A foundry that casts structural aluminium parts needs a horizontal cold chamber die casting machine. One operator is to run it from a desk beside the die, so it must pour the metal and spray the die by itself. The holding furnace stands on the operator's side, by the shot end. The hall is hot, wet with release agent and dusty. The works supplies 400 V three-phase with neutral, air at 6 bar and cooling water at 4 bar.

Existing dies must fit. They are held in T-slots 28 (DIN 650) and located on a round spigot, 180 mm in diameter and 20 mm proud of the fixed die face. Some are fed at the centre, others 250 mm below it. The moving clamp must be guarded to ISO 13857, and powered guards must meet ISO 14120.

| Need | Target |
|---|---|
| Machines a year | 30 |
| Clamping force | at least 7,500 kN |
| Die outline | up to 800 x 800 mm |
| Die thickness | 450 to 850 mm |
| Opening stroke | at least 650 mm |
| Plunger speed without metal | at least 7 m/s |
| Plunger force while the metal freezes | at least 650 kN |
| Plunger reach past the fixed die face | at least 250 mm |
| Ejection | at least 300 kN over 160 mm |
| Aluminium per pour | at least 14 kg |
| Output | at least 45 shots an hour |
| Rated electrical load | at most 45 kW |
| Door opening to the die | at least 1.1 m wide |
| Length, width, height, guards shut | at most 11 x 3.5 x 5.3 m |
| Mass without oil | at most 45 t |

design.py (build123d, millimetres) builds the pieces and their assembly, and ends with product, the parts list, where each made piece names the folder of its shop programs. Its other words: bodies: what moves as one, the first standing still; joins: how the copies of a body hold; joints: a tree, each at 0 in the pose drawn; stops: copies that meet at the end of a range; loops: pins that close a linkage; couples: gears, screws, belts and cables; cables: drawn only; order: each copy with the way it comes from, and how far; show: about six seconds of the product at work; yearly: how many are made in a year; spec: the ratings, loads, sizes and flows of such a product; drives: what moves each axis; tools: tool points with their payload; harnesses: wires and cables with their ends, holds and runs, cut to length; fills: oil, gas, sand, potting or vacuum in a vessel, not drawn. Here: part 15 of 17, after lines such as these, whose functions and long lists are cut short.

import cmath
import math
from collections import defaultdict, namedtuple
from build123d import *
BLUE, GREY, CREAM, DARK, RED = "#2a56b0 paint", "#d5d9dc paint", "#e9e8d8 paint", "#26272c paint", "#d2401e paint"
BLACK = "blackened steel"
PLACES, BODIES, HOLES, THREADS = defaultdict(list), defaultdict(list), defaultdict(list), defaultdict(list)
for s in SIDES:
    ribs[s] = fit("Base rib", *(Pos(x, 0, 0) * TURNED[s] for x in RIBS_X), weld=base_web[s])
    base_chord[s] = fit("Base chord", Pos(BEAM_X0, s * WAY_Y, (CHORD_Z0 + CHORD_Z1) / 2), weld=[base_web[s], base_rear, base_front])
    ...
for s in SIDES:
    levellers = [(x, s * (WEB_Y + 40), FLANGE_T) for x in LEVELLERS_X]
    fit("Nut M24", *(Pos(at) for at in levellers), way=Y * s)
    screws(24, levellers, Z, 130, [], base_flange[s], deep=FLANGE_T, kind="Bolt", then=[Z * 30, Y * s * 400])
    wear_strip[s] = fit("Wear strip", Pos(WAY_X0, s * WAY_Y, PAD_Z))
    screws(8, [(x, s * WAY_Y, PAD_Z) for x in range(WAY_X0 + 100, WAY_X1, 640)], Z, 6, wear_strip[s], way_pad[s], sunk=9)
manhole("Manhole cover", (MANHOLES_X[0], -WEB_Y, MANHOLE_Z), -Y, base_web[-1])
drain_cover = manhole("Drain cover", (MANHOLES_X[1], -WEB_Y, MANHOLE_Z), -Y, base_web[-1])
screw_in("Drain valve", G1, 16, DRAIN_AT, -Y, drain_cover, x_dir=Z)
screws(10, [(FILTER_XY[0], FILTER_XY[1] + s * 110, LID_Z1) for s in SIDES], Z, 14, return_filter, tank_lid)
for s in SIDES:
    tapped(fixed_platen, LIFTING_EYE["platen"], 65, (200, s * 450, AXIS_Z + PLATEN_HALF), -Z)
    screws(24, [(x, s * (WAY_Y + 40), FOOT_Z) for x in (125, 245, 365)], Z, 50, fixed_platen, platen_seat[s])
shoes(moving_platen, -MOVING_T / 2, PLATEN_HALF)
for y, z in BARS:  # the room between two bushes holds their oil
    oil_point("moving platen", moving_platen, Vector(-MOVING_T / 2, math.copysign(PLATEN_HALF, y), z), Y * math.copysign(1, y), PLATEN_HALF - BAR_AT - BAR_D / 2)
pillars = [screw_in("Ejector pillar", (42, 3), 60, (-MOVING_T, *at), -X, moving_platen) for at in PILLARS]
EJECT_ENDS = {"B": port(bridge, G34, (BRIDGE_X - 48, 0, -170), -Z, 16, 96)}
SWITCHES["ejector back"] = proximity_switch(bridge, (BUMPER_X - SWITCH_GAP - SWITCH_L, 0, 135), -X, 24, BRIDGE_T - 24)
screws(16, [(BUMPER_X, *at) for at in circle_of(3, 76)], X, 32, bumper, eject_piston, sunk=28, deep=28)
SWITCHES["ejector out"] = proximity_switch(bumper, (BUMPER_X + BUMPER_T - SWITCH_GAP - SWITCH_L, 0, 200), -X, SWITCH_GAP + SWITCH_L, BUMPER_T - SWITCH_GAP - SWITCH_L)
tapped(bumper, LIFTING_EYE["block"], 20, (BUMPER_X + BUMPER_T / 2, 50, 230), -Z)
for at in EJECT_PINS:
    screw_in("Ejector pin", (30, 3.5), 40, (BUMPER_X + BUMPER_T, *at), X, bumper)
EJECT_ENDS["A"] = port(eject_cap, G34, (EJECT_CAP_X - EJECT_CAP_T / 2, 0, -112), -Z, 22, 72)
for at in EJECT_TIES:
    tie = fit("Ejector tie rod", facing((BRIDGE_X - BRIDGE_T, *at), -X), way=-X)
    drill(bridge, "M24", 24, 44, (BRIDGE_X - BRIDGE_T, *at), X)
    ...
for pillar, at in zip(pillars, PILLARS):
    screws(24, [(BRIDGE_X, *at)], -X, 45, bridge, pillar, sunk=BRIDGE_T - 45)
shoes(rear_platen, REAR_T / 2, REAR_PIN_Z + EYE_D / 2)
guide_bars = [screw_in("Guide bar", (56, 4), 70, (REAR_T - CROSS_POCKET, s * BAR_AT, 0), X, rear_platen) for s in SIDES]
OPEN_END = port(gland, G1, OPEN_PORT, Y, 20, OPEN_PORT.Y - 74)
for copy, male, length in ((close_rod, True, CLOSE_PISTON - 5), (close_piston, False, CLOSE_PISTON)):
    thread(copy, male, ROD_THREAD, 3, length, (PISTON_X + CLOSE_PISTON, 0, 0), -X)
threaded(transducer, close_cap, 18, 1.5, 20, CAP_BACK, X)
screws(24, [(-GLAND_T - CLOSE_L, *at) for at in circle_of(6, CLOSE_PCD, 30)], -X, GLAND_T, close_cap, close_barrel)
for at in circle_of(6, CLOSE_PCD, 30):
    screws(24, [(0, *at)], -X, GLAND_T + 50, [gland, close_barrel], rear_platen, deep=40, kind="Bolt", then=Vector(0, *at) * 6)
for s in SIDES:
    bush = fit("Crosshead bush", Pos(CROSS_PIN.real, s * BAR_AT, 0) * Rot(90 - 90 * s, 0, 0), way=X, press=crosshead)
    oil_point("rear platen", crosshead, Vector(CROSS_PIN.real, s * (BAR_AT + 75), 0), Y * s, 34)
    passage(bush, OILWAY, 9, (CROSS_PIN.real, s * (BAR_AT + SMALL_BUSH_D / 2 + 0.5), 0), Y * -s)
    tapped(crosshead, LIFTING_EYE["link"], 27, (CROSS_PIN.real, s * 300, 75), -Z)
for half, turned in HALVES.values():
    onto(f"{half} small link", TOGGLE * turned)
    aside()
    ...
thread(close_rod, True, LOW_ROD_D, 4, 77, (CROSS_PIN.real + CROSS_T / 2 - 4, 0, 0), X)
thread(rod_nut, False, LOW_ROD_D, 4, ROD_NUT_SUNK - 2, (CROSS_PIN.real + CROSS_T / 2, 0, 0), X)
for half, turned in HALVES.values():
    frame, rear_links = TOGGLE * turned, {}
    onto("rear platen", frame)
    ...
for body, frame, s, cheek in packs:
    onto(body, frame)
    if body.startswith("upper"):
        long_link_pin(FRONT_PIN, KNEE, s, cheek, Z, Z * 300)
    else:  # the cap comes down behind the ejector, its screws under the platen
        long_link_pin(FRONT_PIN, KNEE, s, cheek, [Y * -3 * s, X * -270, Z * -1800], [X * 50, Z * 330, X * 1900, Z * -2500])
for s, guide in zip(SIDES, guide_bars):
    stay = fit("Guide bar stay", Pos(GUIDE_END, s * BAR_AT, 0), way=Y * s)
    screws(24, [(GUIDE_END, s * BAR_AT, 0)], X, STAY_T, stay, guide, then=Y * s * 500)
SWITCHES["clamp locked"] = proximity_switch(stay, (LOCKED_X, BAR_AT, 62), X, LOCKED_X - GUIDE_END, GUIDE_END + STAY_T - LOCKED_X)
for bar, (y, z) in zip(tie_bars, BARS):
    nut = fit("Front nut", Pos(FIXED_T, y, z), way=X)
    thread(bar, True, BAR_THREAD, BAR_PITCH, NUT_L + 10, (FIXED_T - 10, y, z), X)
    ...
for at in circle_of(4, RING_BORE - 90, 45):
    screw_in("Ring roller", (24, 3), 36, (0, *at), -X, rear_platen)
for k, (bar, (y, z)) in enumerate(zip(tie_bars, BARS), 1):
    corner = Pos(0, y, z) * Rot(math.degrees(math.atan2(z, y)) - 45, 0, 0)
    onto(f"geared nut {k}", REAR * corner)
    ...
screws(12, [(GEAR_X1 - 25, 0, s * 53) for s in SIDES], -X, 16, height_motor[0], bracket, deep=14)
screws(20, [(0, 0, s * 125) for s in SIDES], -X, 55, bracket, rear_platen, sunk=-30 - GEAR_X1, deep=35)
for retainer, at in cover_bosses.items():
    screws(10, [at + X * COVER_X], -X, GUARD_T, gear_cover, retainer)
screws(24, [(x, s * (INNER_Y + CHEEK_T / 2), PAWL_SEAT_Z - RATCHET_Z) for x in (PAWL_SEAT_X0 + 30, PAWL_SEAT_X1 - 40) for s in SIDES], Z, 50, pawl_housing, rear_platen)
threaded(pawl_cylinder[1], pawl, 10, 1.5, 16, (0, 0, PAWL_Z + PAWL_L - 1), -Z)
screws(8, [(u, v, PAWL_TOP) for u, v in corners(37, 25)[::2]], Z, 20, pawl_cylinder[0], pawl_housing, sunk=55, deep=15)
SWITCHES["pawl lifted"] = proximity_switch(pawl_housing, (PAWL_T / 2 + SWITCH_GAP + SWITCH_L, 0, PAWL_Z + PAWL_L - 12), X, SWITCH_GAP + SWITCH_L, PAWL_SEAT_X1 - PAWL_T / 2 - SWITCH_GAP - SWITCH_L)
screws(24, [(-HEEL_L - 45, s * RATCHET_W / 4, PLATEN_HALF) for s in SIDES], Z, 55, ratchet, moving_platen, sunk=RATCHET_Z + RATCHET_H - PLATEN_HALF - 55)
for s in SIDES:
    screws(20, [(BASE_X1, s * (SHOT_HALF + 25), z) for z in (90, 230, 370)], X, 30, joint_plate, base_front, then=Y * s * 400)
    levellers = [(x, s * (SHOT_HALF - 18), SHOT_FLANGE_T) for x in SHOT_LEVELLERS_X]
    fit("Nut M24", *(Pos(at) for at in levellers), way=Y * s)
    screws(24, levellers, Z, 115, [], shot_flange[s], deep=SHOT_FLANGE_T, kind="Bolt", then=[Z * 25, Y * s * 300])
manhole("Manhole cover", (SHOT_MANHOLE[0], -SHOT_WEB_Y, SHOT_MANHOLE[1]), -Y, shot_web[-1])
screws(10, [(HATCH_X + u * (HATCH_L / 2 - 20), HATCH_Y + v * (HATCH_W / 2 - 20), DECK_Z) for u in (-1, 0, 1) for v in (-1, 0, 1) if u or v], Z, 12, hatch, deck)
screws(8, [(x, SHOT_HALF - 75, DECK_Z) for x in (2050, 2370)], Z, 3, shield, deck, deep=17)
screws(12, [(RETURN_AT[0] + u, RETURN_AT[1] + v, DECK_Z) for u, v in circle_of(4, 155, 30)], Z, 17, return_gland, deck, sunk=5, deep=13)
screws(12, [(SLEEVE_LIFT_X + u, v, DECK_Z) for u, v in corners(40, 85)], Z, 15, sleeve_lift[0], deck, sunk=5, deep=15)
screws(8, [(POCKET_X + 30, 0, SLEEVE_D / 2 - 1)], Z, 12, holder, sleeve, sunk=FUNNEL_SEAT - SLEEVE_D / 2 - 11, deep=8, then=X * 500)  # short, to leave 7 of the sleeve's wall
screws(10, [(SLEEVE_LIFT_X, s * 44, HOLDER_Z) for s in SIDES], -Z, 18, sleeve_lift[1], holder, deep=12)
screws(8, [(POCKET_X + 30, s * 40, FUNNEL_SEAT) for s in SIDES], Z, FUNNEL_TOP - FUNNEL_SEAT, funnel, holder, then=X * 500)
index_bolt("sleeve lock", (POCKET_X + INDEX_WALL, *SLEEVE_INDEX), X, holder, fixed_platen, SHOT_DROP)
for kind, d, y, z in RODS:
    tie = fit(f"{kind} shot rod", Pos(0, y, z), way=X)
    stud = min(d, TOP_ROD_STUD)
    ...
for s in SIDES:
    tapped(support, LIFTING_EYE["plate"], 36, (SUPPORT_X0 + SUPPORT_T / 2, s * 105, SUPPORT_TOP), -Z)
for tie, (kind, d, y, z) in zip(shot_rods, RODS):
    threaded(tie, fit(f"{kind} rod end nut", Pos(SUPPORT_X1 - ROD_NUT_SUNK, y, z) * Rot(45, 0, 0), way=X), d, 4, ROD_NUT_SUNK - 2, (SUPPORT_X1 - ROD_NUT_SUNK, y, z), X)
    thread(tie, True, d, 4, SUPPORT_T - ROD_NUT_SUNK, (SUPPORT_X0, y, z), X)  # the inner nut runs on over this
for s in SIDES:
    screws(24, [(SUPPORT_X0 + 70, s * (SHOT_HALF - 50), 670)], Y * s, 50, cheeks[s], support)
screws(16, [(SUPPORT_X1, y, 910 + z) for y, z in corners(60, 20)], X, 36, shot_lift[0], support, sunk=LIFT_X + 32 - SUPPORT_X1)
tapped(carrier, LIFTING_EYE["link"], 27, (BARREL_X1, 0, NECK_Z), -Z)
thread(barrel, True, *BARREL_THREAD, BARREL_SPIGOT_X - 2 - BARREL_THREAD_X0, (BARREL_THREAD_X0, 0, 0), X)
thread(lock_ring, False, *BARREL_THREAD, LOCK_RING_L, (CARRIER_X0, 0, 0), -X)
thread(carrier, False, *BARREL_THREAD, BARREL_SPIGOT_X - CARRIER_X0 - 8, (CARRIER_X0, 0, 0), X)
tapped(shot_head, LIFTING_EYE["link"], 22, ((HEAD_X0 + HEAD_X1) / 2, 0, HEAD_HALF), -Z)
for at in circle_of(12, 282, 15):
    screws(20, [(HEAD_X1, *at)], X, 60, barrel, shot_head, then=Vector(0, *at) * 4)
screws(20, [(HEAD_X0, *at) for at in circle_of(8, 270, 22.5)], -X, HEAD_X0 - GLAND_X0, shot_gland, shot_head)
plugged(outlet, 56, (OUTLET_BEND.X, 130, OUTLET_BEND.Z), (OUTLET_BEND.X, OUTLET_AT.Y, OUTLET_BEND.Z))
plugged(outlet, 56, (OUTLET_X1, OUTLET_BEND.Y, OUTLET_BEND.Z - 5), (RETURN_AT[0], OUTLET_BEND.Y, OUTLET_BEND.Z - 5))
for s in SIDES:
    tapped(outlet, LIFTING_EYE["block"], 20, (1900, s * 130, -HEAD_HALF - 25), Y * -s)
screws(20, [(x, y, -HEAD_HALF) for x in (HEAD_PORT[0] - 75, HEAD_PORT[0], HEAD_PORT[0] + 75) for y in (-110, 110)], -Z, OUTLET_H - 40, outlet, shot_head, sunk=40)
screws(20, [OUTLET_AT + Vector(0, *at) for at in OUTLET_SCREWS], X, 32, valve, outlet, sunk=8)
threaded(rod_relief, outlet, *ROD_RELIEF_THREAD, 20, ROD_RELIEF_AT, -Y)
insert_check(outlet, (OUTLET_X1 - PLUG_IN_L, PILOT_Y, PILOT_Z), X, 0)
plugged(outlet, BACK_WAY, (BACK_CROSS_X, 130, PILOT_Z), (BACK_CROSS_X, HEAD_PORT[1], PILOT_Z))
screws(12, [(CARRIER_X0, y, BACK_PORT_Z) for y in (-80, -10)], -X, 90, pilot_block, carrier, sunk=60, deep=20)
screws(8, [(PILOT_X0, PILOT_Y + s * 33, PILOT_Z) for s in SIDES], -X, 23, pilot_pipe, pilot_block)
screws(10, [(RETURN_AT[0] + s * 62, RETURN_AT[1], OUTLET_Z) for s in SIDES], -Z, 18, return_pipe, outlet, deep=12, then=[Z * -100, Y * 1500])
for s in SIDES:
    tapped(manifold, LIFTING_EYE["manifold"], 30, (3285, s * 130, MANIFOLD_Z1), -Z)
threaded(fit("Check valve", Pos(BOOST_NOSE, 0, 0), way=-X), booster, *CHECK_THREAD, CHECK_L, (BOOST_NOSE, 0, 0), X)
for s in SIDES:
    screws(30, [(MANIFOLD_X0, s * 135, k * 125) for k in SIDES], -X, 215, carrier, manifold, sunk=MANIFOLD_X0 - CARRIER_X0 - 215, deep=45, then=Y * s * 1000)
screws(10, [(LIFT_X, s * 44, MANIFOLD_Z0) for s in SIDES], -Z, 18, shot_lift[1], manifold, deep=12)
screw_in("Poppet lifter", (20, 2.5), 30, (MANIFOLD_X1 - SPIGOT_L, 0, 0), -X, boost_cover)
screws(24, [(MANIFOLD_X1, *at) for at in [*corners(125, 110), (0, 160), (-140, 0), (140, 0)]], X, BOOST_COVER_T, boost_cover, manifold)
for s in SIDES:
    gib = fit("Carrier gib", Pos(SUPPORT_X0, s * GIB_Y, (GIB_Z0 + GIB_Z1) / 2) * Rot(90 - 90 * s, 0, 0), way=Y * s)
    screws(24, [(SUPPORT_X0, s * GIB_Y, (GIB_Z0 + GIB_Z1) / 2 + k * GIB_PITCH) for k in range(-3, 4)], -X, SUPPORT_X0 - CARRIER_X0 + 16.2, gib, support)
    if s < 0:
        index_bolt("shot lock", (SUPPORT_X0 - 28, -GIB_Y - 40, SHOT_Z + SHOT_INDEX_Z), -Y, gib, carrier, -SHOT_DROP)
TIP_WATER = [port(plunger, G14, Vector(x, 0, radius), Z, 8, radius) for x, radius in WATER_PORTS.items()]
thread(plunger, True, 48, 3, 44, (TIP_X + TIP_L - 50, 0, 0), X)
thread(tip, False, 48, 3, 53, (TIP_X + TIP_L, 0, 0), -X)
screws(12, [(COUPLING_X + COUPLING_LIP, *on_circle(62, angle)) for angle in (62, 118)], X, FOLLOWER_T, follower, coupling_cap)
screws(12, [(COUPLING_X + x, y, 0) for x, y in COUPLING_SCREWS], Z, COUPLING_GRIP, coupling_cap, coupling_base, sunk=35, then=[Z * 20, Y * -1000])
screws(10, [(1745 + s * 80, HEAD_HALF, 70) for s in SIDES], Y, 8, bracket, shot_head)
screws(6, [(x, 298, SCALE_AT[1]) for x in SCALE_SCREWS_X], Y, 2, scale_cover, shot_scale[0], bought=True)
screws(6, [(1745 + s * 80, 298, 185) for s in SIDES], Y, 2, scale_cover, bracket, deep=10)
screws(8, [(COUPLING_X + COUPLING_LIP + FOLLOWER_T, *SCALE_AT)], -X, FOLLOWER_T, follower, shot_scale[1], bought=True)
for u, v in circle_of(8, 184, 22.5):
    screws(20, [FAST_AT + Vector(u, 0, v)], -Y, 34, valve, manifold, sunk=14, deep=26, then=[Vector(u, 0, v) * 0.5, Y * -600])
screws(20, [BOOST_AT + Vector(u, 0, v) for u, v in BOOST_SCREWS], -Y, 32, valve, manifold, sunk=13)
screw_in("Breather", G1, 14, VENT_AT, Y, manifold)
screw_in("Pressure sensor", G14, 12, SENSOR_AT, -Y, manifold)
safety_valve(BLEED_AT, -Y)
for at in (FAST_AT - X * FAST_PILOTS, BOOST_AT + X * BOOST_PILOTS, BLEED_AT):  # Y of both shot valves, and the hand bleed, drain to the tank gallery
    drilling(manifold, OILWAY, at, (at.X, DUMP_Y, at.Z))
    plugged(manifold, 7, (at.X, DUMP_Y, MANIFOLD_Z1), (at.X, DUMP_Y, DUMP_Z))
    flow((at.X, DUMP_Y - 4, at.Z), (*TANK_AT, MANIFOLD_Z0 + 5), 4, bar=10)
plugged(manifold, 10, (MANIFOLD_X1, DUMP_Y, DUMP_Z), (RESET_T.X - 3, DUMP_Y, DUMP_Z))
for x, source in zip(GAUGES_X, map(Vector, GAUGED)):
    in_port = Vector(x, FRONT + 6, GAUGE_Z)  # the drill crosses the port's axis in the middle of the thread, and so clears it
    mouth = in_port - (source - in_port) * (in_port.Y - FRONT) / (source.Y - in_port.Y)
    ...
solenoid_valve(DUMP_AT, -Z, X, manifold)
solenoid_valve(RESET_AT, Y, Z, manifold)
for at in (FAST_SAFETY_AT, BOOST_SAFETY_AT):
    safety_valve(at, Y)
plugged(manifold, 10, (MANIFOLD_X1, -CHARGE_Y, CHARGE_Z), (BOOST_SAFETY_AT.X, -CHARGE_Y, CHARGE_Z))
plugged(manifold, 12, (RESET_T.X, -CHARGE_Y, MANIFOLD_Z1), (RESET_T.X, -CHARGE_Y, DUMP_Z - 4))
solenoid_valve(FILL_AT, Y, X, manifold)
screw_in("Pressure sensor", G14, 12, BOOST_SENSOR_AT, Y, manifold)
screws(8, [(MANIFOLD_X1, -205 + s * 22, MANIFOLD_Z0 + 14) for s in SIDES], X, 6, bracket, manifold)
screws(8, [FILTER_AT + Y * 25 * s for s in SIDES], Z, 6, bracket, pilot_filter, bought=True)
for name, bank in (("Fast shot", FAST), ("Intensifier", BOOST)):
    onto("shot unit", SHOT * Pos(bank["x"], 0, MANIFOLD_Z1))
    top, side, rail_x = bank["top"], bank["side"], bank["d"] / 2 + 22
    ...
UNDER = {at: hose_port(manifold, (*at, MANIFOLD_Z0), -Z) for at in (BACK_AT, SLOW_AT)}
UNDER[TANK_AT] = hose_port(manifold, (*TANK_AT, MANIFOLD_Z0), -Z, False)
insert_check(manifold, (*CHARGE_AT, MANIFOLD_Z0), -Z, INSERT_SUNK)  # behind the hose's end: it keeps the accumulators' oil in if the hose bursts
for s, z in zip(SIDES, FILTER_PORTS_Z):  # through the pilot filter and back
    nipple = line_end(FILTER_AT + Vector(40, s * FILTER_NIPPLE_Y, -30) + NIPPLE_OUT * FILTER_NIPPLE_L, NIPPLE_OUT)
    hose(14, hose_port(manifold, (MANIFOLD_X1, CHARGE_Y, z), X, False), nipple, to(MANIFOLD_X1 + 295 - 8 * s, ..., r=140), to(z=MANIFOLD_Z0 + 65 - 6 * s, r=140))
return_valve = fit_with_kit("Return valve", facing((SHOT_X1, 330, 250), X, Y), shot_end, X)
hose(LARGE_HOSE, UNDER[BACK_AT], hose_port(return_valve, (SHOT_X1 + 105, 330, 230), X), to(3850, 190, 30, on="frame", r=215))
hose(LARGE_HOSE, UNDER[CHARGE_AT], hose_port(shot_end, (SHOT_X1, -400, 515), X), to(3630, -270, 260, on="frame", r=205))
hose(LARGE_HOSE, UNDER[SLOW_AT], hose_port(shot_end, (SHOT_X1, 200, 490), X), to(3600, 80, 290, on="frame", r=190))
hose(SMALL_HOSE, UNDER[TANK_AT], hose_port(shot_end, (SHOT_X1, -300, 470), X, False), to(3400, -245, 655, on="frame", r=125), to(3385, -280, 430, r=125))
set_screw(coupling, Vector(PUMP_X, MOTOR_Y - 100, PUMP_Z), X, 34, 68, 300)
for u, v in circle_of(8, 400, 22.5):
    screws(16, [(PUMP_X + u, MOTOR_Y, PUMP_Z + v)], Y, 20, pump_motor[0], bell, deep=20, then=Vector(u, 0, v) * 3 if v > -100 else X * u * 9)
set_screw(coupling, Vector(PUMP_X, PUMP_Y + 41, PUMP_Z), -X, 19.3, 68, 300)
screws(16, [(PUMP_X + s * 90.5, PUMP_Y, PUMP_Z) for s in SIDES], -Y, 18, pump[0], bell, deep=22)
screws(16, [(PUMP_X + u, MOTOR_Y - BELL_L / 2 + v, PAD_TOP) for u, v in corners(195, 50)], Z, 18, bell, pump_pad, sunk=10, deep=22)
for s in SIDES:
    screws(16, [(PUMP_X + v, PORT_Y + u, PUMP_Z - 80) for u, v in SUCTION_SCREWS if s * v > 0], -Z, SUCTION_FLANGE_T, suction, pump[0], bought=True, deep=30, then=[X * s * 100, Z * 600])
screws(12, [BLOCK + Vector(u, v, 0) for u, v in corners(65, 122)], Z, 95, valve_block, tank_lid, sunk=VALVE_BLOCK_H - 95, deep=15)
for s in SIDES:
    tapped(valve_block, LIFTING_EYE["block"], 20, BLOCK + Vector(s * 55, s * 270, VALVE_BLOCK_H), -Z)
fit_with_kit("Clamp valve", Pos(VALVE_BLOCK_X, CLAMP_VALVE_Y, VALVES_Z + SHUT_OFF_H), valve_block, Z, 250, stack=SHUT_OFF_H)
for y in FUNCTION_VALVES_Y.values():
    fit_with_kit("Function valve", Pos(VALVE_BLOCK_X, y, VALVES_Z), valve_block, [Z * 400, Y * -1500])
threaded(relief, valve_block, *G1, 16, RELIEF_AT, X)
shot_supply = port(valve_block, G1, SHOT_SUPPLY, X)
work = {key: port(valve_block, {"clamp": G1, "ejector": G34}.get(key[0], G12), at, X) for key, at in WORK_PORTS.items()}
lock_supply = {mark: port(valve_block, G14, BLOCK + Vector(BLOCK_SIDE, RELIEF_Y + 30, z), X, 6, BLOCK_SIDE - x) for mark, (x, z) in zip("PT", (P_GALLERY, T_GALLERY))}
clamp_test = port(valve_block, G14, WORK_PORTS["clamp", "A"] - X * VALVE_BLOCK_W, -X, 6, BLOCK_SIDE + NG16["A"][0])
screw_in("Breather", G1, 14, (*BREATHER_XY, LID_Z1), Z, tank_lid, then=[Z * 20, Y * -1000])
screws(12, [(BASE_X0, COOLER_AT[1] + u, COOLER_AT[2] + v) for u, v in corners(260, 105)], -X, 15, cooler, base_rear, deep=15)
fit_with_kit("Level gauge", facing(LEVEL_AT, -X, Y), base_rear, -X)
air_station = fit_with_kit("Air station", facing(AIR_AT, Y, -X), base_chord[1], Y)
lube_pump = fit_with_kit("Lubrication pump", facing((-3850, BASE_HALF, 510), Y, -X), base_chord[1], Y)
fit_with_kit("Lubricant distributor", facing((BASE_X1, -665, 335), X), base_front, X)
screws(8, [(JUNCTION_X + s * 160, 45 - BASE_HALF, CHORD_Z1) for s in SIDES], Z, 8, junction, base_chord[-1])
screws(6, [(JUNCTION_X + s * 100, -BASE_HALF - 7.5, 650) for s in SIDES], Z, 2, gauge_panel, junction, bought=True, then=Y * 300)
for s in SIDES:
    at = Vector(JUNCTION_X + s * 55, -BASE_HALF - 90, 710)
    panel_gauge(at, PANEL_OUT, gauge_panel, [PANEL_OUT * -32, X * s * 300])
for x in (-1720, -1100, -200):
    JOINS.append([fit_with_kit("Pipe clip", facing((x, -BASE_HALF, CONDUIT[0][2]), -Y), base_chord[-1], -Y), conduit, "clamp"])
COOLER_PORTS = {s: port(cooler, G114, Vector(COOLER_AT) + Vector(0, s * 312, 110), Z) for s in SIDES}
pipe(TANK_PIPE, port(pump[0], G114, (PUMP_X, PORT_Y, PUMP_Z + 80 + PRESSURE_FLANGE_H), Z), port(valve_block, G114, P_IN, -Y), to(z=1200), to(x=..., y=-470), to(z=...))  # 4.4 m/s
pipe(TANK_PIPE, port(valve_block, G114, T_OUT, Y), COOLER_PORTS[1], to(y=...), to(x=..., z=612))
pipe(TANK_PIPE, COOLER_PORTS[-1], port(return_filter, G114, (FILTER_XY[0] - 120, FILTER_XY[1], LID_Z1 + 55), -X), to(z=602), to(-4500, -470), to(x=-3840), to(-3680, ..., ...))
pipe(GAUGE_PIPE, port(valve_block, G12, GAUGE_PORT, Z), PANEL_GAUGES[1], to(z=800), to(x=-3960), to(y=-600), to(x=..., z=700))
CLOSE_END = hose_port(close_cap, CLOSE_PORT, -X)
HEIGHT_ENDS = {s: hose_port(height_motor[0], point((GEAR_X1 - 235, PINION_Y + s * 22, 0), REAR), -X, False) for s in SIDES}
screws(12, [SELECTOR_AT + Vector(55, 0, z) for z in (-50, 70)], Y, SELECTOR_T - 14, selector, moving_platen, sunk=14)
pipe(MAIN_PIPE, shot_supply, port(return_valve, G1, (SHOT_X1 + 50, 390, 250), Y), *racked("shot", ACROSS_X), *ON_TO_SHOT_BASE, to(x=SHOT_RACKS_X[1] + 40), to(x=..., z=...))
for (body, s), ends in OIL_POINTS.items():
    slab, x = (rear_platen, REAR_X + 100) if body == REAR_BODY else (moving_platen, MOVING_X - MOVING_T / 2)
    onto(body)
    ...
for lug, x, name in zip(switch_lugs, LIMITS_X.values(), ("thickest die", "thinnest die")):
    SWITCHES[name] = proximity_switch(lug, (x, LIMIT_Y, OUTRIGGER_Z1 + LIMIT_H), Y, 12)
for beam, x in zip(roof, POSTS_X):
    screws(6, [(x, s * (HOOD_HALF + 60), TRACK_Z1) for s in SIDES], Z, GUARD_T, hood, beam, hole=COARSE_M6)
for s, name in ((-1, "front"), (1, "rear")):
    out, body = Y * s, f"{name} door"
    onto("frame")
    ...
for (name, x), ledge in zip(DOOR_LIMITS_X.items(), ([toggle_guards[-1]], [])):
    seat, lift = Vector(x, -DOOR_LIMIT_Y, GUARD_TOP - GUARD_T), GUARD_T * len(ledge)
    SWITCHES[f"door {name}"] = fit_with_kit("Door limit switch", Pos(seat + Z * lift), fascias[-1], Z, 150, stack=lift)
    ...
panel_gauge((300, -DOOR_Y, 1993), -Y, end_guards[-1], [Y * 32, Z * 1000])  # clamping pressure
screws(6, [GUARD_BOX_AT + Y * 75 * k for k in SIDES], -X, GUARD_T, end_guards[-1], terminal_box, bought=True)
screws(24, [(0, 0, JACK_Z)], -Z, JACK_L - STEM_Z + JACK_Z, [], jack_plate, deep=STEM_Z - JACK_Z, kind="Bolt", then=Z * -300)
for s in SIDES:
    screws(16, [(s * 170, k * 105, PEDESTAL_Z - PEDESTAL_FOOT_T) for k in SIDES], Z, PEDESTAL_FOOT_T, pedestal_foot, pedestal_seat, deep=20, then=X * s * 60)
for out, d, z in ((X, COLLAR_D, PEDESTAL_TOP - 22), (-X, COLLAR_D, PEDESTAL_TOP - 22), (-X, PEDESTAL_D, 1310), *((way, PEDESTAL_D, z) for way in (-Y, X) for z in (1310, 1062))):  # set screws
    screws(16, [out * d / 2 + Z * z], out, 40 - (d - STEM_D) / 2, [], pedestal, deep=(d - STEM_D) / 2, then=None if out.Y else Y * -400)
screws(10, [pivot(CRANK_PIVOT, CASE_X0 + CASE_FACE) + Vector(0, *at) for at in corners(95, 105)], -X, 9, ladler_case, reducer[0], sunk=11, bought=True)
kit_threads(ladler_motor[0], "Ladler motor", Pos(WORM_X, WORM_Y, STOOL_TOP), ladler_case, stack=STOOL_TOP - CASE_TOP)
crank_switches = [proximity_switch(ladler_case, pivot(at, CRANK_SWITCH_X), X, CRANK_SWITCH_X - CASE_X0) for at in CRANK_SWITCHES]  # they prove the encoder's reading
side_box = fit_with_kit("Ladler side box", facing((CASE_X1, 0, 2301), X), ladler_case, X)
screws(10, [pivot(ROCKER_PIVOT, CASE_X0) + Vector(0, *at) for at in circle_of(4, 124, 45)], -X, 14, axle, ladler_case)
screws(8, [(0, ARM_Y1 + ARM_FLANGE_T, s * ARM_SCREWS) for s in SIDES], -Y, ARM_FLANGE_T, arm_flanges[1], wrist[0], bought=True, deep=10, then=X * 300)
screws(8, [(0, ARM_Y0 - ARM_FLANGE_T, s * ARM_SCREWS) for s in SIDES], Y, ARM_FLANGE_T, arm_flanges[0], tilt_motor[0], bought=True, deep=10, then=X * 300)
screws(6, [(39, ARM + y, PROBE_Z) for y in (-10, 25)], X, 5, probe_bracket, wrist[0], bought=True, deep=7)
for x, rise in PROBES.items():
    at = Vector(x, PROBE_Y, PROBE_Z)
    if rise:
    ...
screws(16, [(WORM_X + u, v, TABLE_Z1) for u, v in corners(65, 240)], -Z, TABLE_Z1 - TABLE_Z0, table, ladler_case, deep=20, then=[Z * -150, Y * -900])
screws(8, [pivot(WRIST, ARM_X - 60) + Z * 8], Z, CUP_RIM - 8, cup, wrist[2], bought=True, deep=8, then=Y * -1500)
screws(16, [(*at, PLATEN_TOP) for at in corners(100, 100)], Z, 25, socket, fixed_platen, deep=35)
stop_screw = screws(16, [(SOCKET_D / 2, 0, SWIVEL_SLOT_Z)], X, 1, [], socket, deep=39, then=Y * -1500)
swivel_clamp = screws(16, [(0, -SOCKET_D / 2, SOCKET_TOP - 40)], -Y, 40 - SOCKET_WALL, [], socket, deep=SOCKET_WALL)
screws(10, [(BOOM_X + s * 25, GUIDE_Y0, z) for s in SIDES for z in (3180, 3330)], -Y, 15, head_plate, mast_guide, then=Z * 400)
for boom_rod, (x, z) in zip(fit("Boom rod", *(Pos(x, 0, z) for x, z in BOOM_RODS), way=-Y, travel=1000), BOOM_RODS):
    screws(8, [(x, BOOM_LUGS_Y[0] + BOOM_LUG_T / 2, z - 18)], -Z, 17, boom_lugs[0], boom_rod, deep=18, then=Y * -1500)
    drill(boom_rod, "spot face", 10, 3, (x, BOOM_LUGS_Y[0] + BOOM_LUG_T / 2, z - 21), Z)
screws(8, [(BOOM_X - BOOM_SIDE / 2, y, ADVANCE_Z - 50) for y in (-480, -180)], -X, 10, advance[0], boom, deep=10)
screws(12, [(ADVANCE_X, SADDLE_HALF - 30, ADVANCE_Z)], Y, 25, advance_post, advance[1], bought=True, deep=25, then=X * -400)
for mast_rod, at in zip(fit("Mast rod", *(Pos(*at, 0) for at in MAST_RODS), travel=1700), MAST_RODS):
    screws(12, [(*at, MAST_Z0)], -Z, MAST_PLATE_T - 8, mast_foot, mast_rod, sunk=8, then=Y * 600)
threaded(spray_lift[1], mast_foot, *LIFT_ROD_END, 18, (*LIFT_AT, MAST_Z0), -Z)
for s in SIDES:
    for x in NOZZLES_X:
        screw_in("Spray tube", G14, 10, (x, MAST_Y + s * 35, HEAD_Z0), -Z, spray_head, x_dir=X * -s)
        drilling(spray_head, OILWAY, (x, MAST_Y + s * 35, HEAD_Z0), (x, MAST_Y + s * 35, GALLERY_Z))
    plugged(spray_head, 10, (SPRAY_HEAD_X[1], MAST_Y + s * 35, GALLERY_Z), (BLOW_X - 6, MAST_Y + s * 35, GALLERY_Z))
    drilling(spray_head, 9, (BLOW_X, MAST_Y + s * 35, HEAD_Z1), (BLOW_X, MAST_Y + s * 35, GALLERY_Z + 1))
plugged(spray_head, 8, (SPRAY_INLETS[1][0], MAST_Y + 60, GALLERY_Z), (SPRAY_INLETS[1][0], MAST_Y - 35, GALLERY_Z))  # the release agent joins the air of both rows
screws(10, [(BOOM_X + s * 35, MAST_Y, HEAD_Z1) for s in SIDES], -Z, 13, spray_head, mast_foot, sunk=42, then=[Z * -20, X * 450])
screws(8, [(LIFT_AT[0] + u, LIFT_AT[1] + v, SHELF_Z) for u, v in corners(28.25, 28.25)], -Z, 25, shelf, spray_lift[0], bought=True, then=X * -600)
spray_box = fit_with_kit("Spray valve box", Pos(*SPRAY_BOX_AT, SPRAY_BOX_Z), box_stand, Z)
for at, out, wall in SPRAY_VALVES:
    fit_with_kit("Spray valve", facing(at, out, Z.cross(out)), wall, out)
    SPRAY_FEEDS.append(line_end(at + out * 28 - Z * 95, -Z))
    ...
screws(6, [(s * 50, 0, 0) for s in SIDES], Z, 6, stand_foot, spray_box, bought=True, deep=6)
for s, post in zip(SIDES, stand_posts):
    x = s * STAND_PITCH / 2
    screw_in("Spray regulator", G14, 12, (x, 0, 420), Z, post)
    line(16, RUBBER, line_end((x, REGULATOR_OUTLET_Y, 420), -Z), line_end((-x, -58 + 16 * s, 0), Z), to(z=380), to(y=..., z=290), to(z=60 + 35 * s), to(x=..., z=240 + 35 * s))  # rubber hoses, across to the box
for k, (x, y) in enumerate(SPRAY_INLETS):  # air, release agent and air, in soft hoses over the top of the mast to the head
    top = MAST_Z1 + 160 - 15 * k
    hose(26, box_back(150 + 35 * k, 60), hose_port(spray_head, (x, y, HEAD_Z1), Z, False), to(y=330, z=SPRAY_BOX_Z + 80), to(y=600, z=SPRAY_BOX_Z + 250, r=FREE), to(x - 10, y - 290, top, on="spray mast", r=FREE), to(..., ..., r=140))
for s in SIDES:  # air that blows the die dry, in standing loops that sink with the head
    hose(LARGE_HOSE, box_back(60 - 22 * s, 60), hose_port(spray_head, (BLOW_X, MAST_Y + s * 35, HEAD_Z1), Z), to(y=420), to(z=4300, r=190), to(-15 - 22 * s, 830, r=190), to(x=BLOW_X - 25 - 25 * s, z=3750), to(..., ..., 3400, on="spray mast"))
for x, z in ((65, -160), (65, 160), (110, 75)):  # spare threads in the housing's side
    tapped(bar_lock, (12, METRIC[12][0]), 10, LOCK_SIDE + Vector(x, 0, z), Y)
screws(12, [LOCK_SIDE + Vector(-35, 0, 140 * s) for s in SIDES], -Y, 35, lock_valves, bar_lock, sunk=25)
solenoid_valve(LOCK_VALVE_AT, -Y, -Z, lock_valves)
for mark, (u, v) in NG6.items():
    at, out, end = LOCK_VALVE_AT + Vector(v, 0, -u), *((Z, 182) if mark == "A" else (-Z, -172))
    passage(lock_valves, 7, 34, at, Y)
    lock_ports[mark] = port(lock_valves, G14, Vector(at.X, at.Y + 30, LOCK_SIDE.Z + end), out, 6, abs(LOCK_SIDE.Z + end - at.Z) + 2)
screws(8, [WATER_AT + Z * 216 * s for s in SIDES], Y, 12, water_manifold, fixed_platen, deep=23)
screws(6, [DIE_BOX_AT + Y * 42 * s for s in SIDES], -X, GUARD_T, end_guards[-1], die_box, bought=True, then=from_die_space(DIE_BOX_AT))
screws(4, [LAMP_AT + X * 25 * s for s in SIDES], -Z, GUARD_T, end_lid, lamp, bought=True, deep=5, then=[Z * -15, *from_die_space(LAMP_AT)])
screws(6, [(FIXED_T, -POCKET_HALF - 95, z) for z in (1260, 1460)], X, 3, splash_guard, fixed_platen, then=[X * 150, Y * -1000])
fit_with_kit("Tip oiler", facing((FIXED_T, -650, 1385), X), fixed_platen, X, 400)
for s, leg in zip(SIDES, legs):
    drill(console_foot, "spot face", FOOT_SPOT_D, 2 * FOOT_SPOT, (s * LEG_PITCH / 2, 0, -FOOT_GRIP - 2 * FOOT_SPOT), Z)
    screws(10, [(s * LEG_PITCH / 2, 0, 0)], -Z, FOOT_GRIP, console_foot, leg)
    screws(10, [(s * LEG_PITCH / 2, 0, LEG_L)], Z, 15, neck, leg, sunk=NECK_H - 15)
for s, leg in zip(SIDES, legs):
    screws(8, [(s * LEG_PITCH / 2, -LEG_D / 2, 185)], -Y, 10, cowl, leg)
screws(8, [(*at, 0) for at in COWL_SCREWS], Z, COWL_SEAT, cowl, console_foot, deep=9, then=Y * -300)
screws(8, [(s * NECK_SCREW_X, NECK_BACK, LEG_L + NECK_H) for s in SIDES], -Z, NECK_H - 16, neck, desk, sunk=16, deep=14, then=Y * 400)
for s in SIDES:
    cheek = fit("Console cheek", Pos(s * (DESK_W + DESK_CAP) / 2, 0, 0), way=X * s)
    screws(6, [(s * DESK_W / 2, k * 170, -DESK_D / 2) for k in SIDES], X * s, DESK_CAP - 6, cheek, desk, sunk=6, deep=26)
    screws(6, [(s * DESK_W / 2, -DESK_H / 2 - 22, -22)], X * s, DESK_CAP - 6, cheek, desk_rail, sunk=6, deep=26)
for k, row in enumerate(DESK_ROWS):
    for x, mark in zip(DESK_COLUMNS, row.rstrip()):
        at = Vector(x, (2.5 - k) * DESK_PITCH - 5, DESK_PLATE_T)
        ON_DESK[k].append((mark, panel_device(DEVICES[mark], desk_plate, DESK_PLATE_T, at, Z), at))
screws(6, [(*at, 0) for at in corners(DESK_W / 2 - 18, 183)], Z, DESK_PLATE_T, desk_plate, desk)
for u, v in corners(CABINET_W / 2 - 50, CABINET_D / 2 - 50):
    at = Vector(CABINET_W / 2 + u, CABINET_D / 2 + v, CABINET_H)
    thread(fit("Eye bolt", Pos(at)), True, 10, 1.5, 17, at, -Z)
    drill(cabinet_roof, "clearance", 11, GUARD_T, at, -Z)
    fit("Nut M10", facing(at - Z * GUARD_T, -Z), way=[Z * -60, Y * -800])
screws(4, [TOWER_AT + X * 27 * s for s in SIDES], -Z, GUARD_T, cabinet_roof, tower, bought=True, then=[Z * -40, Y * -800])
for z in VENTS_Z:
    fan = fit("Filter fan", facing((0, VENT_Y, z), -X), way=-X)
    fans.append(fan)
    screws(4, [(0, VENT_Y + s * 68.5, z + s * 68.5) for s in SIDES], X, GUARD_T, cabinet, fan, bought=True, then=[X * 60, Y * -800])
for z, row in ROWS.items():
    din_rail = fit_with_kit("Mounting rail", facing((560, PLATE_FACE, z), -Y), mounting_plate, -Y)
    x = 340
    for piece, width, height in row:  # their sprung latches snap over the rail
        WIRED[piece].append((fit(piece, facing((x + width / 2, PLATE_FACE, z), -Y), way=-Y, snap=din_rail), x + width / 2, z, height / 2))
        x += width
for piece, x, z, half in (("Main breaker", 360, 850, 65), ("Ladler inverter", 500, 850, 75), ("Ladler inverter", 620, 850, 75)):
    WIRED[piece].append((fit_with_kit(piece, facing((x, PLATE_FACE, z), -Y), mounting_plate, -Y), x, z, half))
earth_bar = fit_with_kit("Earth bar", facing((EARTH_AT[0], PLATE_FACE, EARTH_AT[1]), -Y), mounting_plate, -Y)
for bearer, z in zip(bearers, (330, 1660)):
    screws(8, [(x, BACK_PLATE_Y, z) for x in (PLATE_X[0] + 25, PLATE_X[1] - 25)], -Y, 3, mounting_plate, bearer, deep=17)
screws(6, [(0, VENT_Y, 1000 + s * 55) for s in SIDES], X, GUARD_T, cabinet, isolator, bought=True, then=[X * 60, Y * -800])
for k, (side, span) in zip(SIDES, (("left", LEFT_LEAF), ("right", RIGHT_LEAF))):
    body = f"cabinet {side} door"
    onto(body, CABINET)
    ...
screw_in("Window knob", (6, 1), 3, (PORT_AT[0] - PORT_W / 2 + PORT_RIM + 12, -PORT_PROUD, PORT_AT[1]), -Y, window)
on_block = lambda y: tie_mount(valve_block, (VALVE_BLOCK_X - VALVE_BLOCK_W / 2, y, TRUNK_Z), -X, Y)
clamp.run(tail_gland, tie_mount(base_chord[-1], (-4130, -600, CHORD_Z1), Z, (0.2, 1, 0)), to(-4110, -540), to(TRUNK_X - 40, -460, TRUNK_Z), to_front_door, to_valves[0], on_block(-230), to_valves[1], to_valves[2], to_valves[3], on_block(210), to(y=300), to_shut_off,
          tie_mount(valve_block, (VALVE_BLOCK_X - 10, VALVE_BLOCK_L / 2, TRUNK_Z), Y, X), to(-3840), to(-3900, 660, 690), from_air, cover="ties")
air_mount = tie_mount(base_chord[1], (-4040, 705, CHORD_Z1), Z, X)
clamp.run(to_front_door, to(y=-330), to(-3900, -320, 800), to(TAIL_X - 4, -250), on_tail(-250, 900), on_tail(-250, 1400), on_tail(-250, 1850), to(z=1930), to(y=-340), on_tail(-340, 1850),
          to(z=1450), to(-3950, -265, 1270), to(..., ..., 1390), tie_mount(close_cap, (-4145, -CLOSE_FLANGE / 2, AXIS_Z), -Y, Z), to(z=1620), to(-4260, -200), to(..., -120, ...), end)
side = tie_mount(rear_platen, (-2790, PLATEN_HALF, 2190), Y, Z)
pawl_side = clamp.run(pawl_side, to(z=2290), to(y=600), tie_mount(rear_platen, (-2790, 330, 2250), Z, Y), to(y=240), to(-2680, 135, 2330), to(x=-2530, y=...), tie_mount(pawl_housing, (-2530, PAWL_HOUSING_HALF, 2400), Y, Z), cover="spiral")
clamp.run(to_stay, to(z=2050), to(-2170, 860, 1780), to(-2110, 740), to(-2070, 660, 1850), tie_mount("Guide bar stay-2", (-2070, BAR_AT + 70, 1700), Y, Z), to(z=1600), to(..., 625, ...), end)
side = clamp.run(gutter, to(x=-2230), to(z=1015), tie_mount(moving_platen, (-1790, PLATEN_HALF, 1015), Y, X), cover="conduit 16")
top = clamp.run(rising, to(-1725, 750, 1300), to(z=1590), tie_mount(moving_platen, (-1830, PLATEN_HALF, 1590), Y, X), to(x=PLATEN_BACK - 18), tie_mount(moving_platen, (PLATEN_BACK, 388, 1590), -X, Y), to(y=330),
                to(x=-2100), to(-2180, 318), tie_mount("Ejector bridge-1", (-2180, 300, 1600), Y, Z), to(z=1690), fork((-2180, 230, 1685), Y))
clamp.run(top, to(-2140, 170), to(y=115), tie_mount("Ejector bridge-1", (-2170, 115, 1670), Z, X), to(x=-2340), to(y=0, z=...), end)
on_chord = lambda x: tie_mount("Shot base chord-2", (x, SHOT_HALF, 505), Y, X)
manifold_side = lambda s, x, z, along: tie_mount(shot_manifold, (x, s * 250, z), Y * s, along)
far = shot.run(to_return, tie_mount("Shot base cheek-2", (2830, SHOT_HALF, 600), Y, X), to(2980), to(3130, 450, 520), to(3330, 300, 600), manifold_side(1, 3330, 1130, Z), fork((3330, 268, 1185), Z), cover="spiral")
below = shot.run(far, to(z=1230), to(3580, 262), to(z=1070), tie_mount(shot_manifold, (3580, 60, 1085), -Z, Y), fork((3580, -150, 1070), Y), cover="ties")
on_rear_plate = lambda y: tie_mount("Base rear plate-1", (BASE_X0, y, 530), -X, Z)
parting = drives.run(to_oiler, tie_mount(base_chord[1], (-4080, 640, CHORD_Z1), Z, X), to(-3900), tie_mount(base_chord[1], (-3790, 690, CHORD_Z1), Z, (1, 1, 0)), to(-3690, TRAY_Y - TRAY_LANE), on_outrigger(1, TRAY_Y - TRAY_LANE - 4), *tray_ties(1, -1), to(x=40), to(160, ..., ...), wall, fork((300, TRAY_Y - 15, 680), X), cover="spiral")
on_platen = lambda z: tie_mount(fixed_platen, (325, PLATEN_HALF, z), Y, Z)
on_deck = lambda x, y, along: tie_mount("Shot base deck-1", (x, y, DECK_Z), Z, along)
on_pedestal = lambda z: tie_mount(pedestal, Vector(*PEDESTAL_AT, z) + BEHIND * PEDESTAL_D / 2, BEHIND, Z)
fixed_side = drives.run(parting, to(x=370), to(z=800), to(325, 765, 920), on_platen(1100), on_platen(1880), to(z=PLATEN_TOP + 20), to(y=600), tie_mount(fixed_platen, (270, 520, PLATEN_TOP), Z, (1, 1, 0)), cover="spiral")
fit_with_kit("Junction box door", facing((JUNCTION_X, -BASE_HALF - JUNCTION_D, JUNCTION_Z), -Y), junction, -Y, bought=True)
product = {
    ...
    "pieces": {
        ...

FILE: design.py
        "Shot transducer slider": {"bought": "magnetostrictive profile transducer, 800 stroke, 10 m/s, with guided slider and rod, 24 V", "material": "aluminium", "finish": "aluminium", "grams": 420, "threads": THREADS["Shot transducer slider"]},
        "Scale cover bracket": {"folder": "scale_cover_bracket", "material": "mild steel S235", "finish": GREY},
        "Shot lift cylinder": {"bought": "rephasing hydraulic cylinder 80 x 50 x 250, head block mounting, with counterbalance valve, 160 bar", "material": "steel", "finish": GREY, "grams": 38000},
        "Shot lift rod": {"bought": "rephasing hydraulic cylinder 80 x 50 x 250, head block mounting, with counterbalance valve, 160 bar", "material": "steel", "finish": "chrome", "grams": 11000},
        "Sleeve lift cylinder": {"bought": "rephasing hydraulic cylinder 62.5 x 40 x 250, foot flange, 160 bar", "material": "steel", "finish": GREY, "grams": 30000},
        "Sleeve lift rod": {"bought": "rephasing hydraulic cylinder 62.5 x 40 x 250, foot flange, 160 bar", "material": "steel", "finish": "chrome", "grams": 6200},
        "Fast shot valve": {"bought": "2-way cartridge valve NG63 with stroke limiter and pilot valve, 24 V", "material": "steel", "finish": "#45484e paint", "grams": 22000},
        "Intensifier valve": {"bought": "2-way cartridge valve NG40 with stroke limiter and pilot valve, 24 V", "material": "steel", "finish": "#45484e paint", "grams": 8000},
        "Outlet valve": {"bought": "proportional throttle cartridge NG50 with pilot valve, 24 V", "material": "steel", "finish": "#45484e paint", "grams": 9000},
        "Rod side relief valve": {"bought": "direct acting relief valve cartridge M48 x 2, 760 L/min, set to 250 bar", "material": "steel", "finish": "zinc steel", "grams": 1600, "threads": THREADS["Rod side relief valve"]},
        "Pressure sensor": {"bought": "pressure transmitter 400 bar G1/4, with plug", "material": "steel", "finish": "black plastic", "grams": 250, "threads": THREADS["Pressure sensor"]},
        "Needle valve": {"bought": "nitrogen valve G1/2 with handwheel and a bursting disc for 210 bar", "material": "brass", "finish": "brass", "grams": 450, "threads": THREADS["Needle valve"]},
        "Insert check valve": {"bought": "screw-in check valve insert G1, 240 L/min, 500 bar", "material": "steel", "finish": "steel", "grams": 110, "threads": THREADS["Insert check valve"]},
        "Safety valve": {"bought": "type-tested safety valve cartridge G1/2, sealed at 160 bar, with a handwheel that lifts it", "material": "steel", "finish": "zinc steel", "grams": 400, "threads": THREADS["Safety valve"]},
        "Gauge cock": {"bought": "angle gauge isolating valve G1/4, 250 bar", "material": "steel", "finish": "zinc steel", "grams": 200, "threads": THREADS["Gauge cock"]},
        "Pressure gauge": {"bought": "pressure gauge 63, 0 to 250 bar, G1/4 below", "material": "steel", "finish": "white plastic", "grams": 210, "threads": THREADS["Pressure gauge"]},
        "Pilot filter": {"bought": "pressure filter 60 L/min, 10 micron, 250 bar", "material": "steel", "finish": "#c8282c paint", "grams": 4500, "threads": THREADS["Pilot filter"]},
        "Filter bracket": {"folder": "filter_bracket", "material": "mild steel S235", "finish": BLACK},
        "Solenoid valve": {"bought": "directional seat valve NG6, 4/2 spring return, leak-free, 24 V dc, 25 L/min, with its fixing kit", "material": "steel", "finish": "#45484e paint", "grams": 1540, "threads": THREADS["Solenoid valve"]},
        "Return valve": {"bought": "proportional 4/3 valve G1, closed centre, on a block with the accumulators' check and safety valves, 24 V", "material": "steel", "finish": "#45484e paint", "grams": 12000, "threads": THREADS["Return valve"]},
        "Fast shot accumulator": {"bought": "piston accumulator 50 L, 210 bar", "material": "steel", "finish": GREY, "grams": 380000, "threads": THREADS["Fast shot accumulator"]},
        "Intensifier accumulator": {"bought": "piston accumulator 20 L, 210 bar", "material": "steel", "finish": GREY, "grams": 175000, "threads": THREADS["Intensifier accumulator"]},
        "Fast shot bottle": {"bought": "nitrogen bottle 45 L, 210 bar, two necks", "material": "steel", "finish": GREY, "grams": 85000, "threads": THREADS["Fast shot bottle"]},
        "Intensifier bottle": {"bought": "nitrogen bottle 22 L, 210 bar, two necks", "material": "steel", "finish": GREY, "grams": 42000, "threads": THREADS["Intensifier bottle"]},
        "Fast shot bottle flange": {"folder": "fast_shot_bottle_flange", "material": "steel C45", "finish": BLACK, "threads": THREADS["Fast shot bottle flange"]},
        "Intensifier bottle flange": {"folder": "intensifier_bottle_flange", "material": "steel C45", "finish": BLACK, "threads": THREADS["Intensifier bottle flange"]},
        "Fast shot drain cap": {"folder": "fast_shot_drain_cap", "material": "steel C45", "finish": BLACK, "threads": THREADS["Fast shot drain cap"]},
        "Intensifier drain cap": {"folder": "intensifier_drain_cap", "material": "steel C45", "finish": BLACK, "threads": THREADS["Intensifier drain cap"]},
        "Fast shot gas bridge": {"folder": "fast_shot_gas_bridge", "material": "steel C45", "finish": GREY, "threads": THREADS["Fast shot gas bridge"]},
        "Intensifier gas bridge": {"folder": "intensifier_gas_bridge", "material": "steel C45", "finish": GREY, "threads": THREADS["Intensifier gas bridge"]},
        "Fast shot bottle rail": {"folder": "fast_shot_bottle_rail", "material": "mild steel S235", "finish": "#7d8aa8 paint"},
        "Intensifier bottle rail": {"folder": "intensifier_bottle_rail", "material": "mild steel S235", "finish": "#7d8aa8 paint"},
        "Fast shot strap": {"folder": "fast_shot_strap", "material": "mild steel S235", "finish": GREY, "threads": THREADS["Fast shot strap"]},
        "Intensifier strap": {"folder": "intensifier_strap", "material": "mild steel S235", "finish": GREY, "threads": THREADS["Intensifier strap"]},
        "Guard post": {"folder": "guard_post", "material": "mild steel S235", "finish": BLUE},
        "Roof beam": {"folder": "roof_beam", "material": "mild steel S235", "finish": BLUE},
        "Door track": {"folder": "door_track", "material": "mild steel S235", "finish": BLUE},
        "Door runner": {"folder": "door_runner", "material": "structural steel S355", "finish": "steel"},
        "Track end plate": {"folder": "track_end_plate", "material": "mild steel S235", "finish": BLUE},
        "Track fascia": {"folder": "track_fascia", "material": "steel DC01", "finish": BLUE},
        "Toggle guard": {"folder": "toggle_guard", "material": "steel DC01", "finish": BLUE},
        "Closing strip": {"folder": "closing_strip", "material": "steel DC01", "finish": DARK},
        "Front tail guard": {"folder": "front_tail_guard", "material": "steel DC01", "finish": BLUE},
        "Rear tail guard": {"folder": "rear_tail_guard", "material": "steel DC01", "finish": BLUE},
        "Door mullion": {"folder": "door_mullion", "material": "mild steel S235", "finish": BLUE, "threads": THREADS["Door mullion"]},
        "Guard door": {"folder": "guard_door", "material": "steel DC01", "finish": BLUE},
        "Door lock": {"bought": "flush swing handle lock 30 x 110", "material": "zinc", "finish": "chrome", "grams": 220, "threads": THREADS["Door lock"]},
        "Lock cam": {"bought": "flush swing handle lock 30 x 110", "material": "steel", "finish": "zinc steel", "grams": 40},
        "Hinge frame half": {"bought": "weld-on hinge 16 x 100, three knuckles, 120 degree stop", "material": "mild steel", "finish": BLACK, "grams": 90},
        "Hinge door half": {"bought": "weld-on hinge 16 x 100, three knuckles, 120 degree stop", "material": "mild steel", "finish": BLACK, "grams": 60},
        "Front sliding door": {"folder": "front_sliding_door", "material": "steel DC01", "finish": BLUE},
        "Rear sliding door": {"folder": "rear_sliding_door", "material": "steel DC01", "finish": BLUE},
        "Door window": {"folder": "door_window", "material": "PC", "finish": "#6b6560 clear"},
        "Door rail": {"folder": "door_rail", "material": "mild steel S235", "finish": BLUE},
        "Roller sleeve": {"folder": "roller_sleeve", "material": "mild steel S235", "finish": BLUE, "threads": THREADS["Roller sleeve"]},
        "Door roller": {"bought": "grooved track roller 90, stud M16", "material": "steel", "finish": "steel", "grams": 1500, "threads": THREADS["Door roller"]},
        "Door handle": {"bought": "bow handle 320, M8", "material": "aluminium", "finish": "black plastic", "grams": 320, "threads": THREADS["Door handle"]},
        "Safety edge": {"bought": "safety edge 30 x 900 on aluminium carrier, 24 V", "material": "aluminium", "finish": "aluminium", "grams": 900, "threads": THREADS["Safety edge"]},
        "Sensing edge": {"bought": "pressure-sensitive edge 28 x 65 x 1445 on its rail, ISO 13856-2, 30 overtravel, 24 V, with M12 lead", "material": "rubber NBR", "finish": "black rubber", "grams": 1900, "threads": THREADS["Sensing edge"]},
        "Safety edge switch": {"bought": "limit switch 40 wide, roller plunger, 2 NC, with an M12 socket, and a second that loops in a sensing edge", "material": "zinc", "finish": "black plastic", "grams": 260, "threads": THREADS["Safety edge switch"]},
        "Door limit switch": {"bought": "safety limit switch 36 wide, spring rod with roller, 2 NC", "material": "zinc", "finish": GREY, "grams": 380, "threads": THREADS["Door limit switch"]},
        "Door lug": {"folder": "door_lug", "material": "mild steel S235", "finish": BLUE},
        "Door cylinder": {"bought": "ISO air cylinder 40 x 1400, low friction, magnetic piston", "material": "aluminium", "finish": "aluminium", "grams": 7200, "threads": THREADS["Door cylinder"]},
        "Door cylinder rod": {"bought": "ISO air cylinder 40 x 1400, low friction, magnetic piston", "material": "steel", "finish": "chrome", "grams": 2500, "threads": THREADS["Door cylinder rod"]},
        "Door guide": {"folder": "door_guide", "material": "bronze CuSn12", "finish": "bronze"},
        "Door interlock": {"bought": "guard locking interlock switch 40 x 190, 1300 N, 24 V", "material": "PA6-GF30", "finish": "red plastic", "grams": 450},
        "Interlock tongue": {"bought": "weld-on actuator for a guard locking switch", "material": "stainless steel 304", "finish": "steel", "grams": 130},
        "Front end guard": {"folder": "front_end_guard", "material": "steel DC01", "finish": BLUE},
        "Rear end guard": {"folder": "rear_end_guard", "material": "steel DC01", "finish": BLUE},
        "End guard lid": {"folder": "end_guard_lid", "material": "steel DC01", "finish": BLUE},
        "Panel gauge": {"bought": "back entry pressure gauge 63 with front ring, 250 bar", "material": "steel", "finish": "white plastic", "grams": 220, "threads": THREADS["Panel gauge"]},
        "Gauge ring nut": {"bought": "back entry pressure gauge 63 with front ring, 250 bar", "material": "steel", "finish": "zinc steel", "grams": 40, "threads": THREADS["Gauge ring nut"]},
        "Guard terminal box": {"bought": "terminal box 210 x 225 x 90, IP65, wired to M12 sockets", "material": "aluminium", "finish": CREAM, "grams": 2200, "threads": THREADS["Guard terminal box"]},
        "Hood": {"folder": "hood", "material": "steel DC01", "finish": BLUE},
        "Hood end": {"folder": "hood_end", "material": "steel DC01", "finish": BLUE},
        "Pump pad": {"folder": "pump_pad", "material": "mild steel S235", "finish": DARK},
        "Bell housing": {"folder": "bell_housing", "material": "cast iron GJL-300", "finish": DARK},
        "Pump motor": {"bought": "three-phase pump motor IEC 225S B5, 37 kW, 1480 rpm, 400/690 V, with its cable connected", "material": "cast iron", "finish": "grey paint", "grams": 267000},
        "Pump motor shaft": {"bought": "three-phase pump motor IEC 225S B5, 37 kW, 1480 rpm, 400/690 V, with its cable connected", "material": "steel", "finish": "steel", "grams": 23200},
        "Pump coupling": {"bought": "jaw coupling 65, bores 60 and 31.75, 940 N m", "material": "cast iron", "finish": BLACK, "grams": 10500, "threads": THREADS["Pump coupling"]},
        "Vane pump": {"bought": "fixed vane pump 162 cm3, SAE C flange, ports ISO 6162-1 DN 76 and DN 38, with its outlet flange, 175 bar", "material": "cast iron", "finish": DARK, "grams": 32300, "threads": THREADS["Vane pump"]},
        "Vane pump shaft": {"bought": "fixed vane pump 162 cm3, SAE C flange, ports ISO 6162-1 DN 76 and DN 38, with its outlet flange, 175 bar", "material": "steel", "finish": "steel", "grams": 490},
        "Suction pipe": {"folder": "suction_pipe", "material": "mild steel S235", "finish": DARK},
        "Suction flange": {"folder": "suction_flange", "material": "mild steel S235", "finish": DARK},
        "Clamp valve block": {"folder": "clamp_valve_block", "material": "steel C45", "finish": GREY, "threads": THREADS["Clamp valve block"]},
        "Clamp valve": {"bought": "pilot operated proportional 4/3 spool valve NG16, 24 V dc, 460 L/min", "material": "steel", "finish": "#45484e paint", "grams": 9000, "threads": THREADS["Clamp valve"]},
        "Closing shut-off valve": {"bought": "sandwich shut-off valve NG16, shut without current, with position switch, 24 V dc", "material": "steel", "finish": "#45484e paint", "grams": 9500},
        "Function valve": {"bought": "proportional 4/3 spool valve NG10, 24 V dc, 120 L/min, with its fixing kit", "material": "steel", "finish": "#45484e paint", "grams": 5240, "threads": THREADS["Function valve"]},
        "Core selector valve": {"bought": "bank of two 6/2 selector valves G3/4, with pilot checks and four quick couplings, 24 V dc, 140 L/min", "material": "steel", "finish": "#45484e paint", "grams": 17000},
        "Relief valve": {"bought": "proportional pressure relief cartridge G1, 5 to 140 bar, open without current, 24 V", "material": "steel", "finish": "zinc steel", "grams": 1400, "threads": THREADS["Relief valve"]},
        "Return filter": {"bought": "tank-top return filter 400 L/min with bypass, G1 1/4, 10 micron", "material": "aluminium", "finish": "aluminium", "grams": 6500, "threads": THREADS["Return filter"]},
        "Oil cooler": {"bought": "shell and tube oil cooler 15 kW, G1 1/4 ports", "material": "steel", "finish": "grey paint", "grams": 42000, "threads": THREADS["Oil cooler"]},
        "Level gauge": {"bought": "oil level gauge 254 with thermometer", "material": "acrylic", "finish": "clear", "grams": 300, "threads": THREADS["Level gauge"]},
        "Breather": {"bought": "filler breather G1, 10 micron", "material": "steel", "finish": "zinc steel", "grams": 350, "threads": THREADS["Breather"]},
        "Lubrication pump": {"bought": "central oiler with 4 L tank and level switch, 230 V, 20 bar, with M12 sockets and its screws", "material": "PC", "finish": "clear", "grams": 3800, "threads": THREADS["Lubrication pump"]},
        "Air station": {"bought": "air station G1/2: lockable dump valve, filter regulator 6 bar, soft start, three 5/2 valves, the doors' two on sealed regulators of 1.1 bar with throttles, 24 V", "material": "aluminium", "finish": "aluminium", "grams": 3200, "threads": THREADS["Air station"]},
        "Water manifold": {"bought": "cooling water manifold G1, six circuits with valves and couplings, 10 bar", "material": "brass", "finish": "brass", "grams": 7500},
        "Lubricant distributor": {"bought": "progressive distributor, 8 outlets, with its fixing kit", "material": "brass", "finish": "brass", "grams": 1320, "threads": THREADS["Lubricant distributor"]},
        "Base junction box": {"bought": "wall cabinet 550 x 615 x 95, IP54, with glands, four rows of fused terminals, guard relays and bus modules: 128 in, 48 out, 8 analogue", "material": "mild steel", "finish": GREY, "grams": 14000, "threads": THREADS["Base junction box"]},
        "Gauge panel": {"folder": "gauge_panel", "material": "steel DC01", "finish": GREY},
        "Conduit": {"folder": "conduit", "material": "mild steel S235", "finish": "zinc steel"},
        "Cable tray": {"folder": "cable_tray", "material": "steel DC01", "finish": DARK},
        "Door floor": {"folder": "door_floor", "material": "steel DC01", "finish": DARK},
        "Pipe rack": {"folder": "pipe_rack", "material": "mild steel S235", "finish": DARK},
        "Tie mount": {"bought": "screw-in cable tie mount M6, for ties to 7 wide", "material": "steel", "finish": "zinc steel", "grams": 15, "threads": THREADS["Tie mount"]},
        "Pipe clip": {"bought": "saddle clip for tube 32, with its screw", "material": "steel", "finish": "zinc steel", "grams": 60, "threads": THREADS["Pipe clip"]},
        "Pedestal foot": {"folder": "pedestal_foot", "material": "mild steel S235", "finish": CREAM},
        "Pedestal column": {"folder": "pedestal_column", "material": "structural steel S355", "finish": CREAM},
        "Pedestal gusset": {"folder": "pedestal_gusset", "material": "mild steel S235", "finish": CREAM},
        "Jack plate": {"folder": "jack_plate", "material": "mild steel S235", "finish": CREAM},
        "Ladler stem": {"folder": "ladler_stem", "material": "structural steel S355", "finish": CREAM},
        "Stem plug": {"folder": "stem_plug", "material": "mild steel S235", "finish": CREAM},
        "Ladler table": {"folder": "ladler_table", "material": "mild steel S235", "finish": CREAM},
        "Table gusset": {"folder": "table_gusset", "material": "mild steel S235", "finish": CREAM},
        "Ladler case": {"folder": "ladler_case", "material": "cast iron GJL-300", "finish": CREAM, "threads": THREADS["Ladler case"]},
        "Ladler reducer": {"bought": "worm reducer, centres 130, ratio 40, solid shafts, 1000 N m", "material": "cast iron", "finish": "grey paint", "grams": 38000, "threads": THREADS["Ladler reducer"]},
        "Ladler reducer wheel": {"bought": "worm reducer, centres 130, ratio 40, solid shafts, 1000 N m", "material": "steel", "finish": "steel", "grams": 9000},
        "Ladler reducer worm": {"bought": "worm reducer, centres 130, ratio 40, solid shafts, 1000 N m", "material": "steel", "finish": "steel", "grams": 3000},
        "Motor stool": {"folder": "motor_stool", "material": "aluminium 6061-T6", "finish": CREAM},
        "Worm coupling": {"bought": "double jaw coupling size 24 with spacer, 280 long, bores 24 with keyways, 60 N m", "material": "steel", "finish": BLACK, "grams": 2600},
        "Ladler motor": {"bought": "brake gear motor 0.75 kW, 400 rpm, 400 V, with multi-turn absolute encoder, square flange FF165", "material": "aluminium", "finish": "#4b535e paint", "grams": 17500, "threads": THREADS["Ladler motor"]},
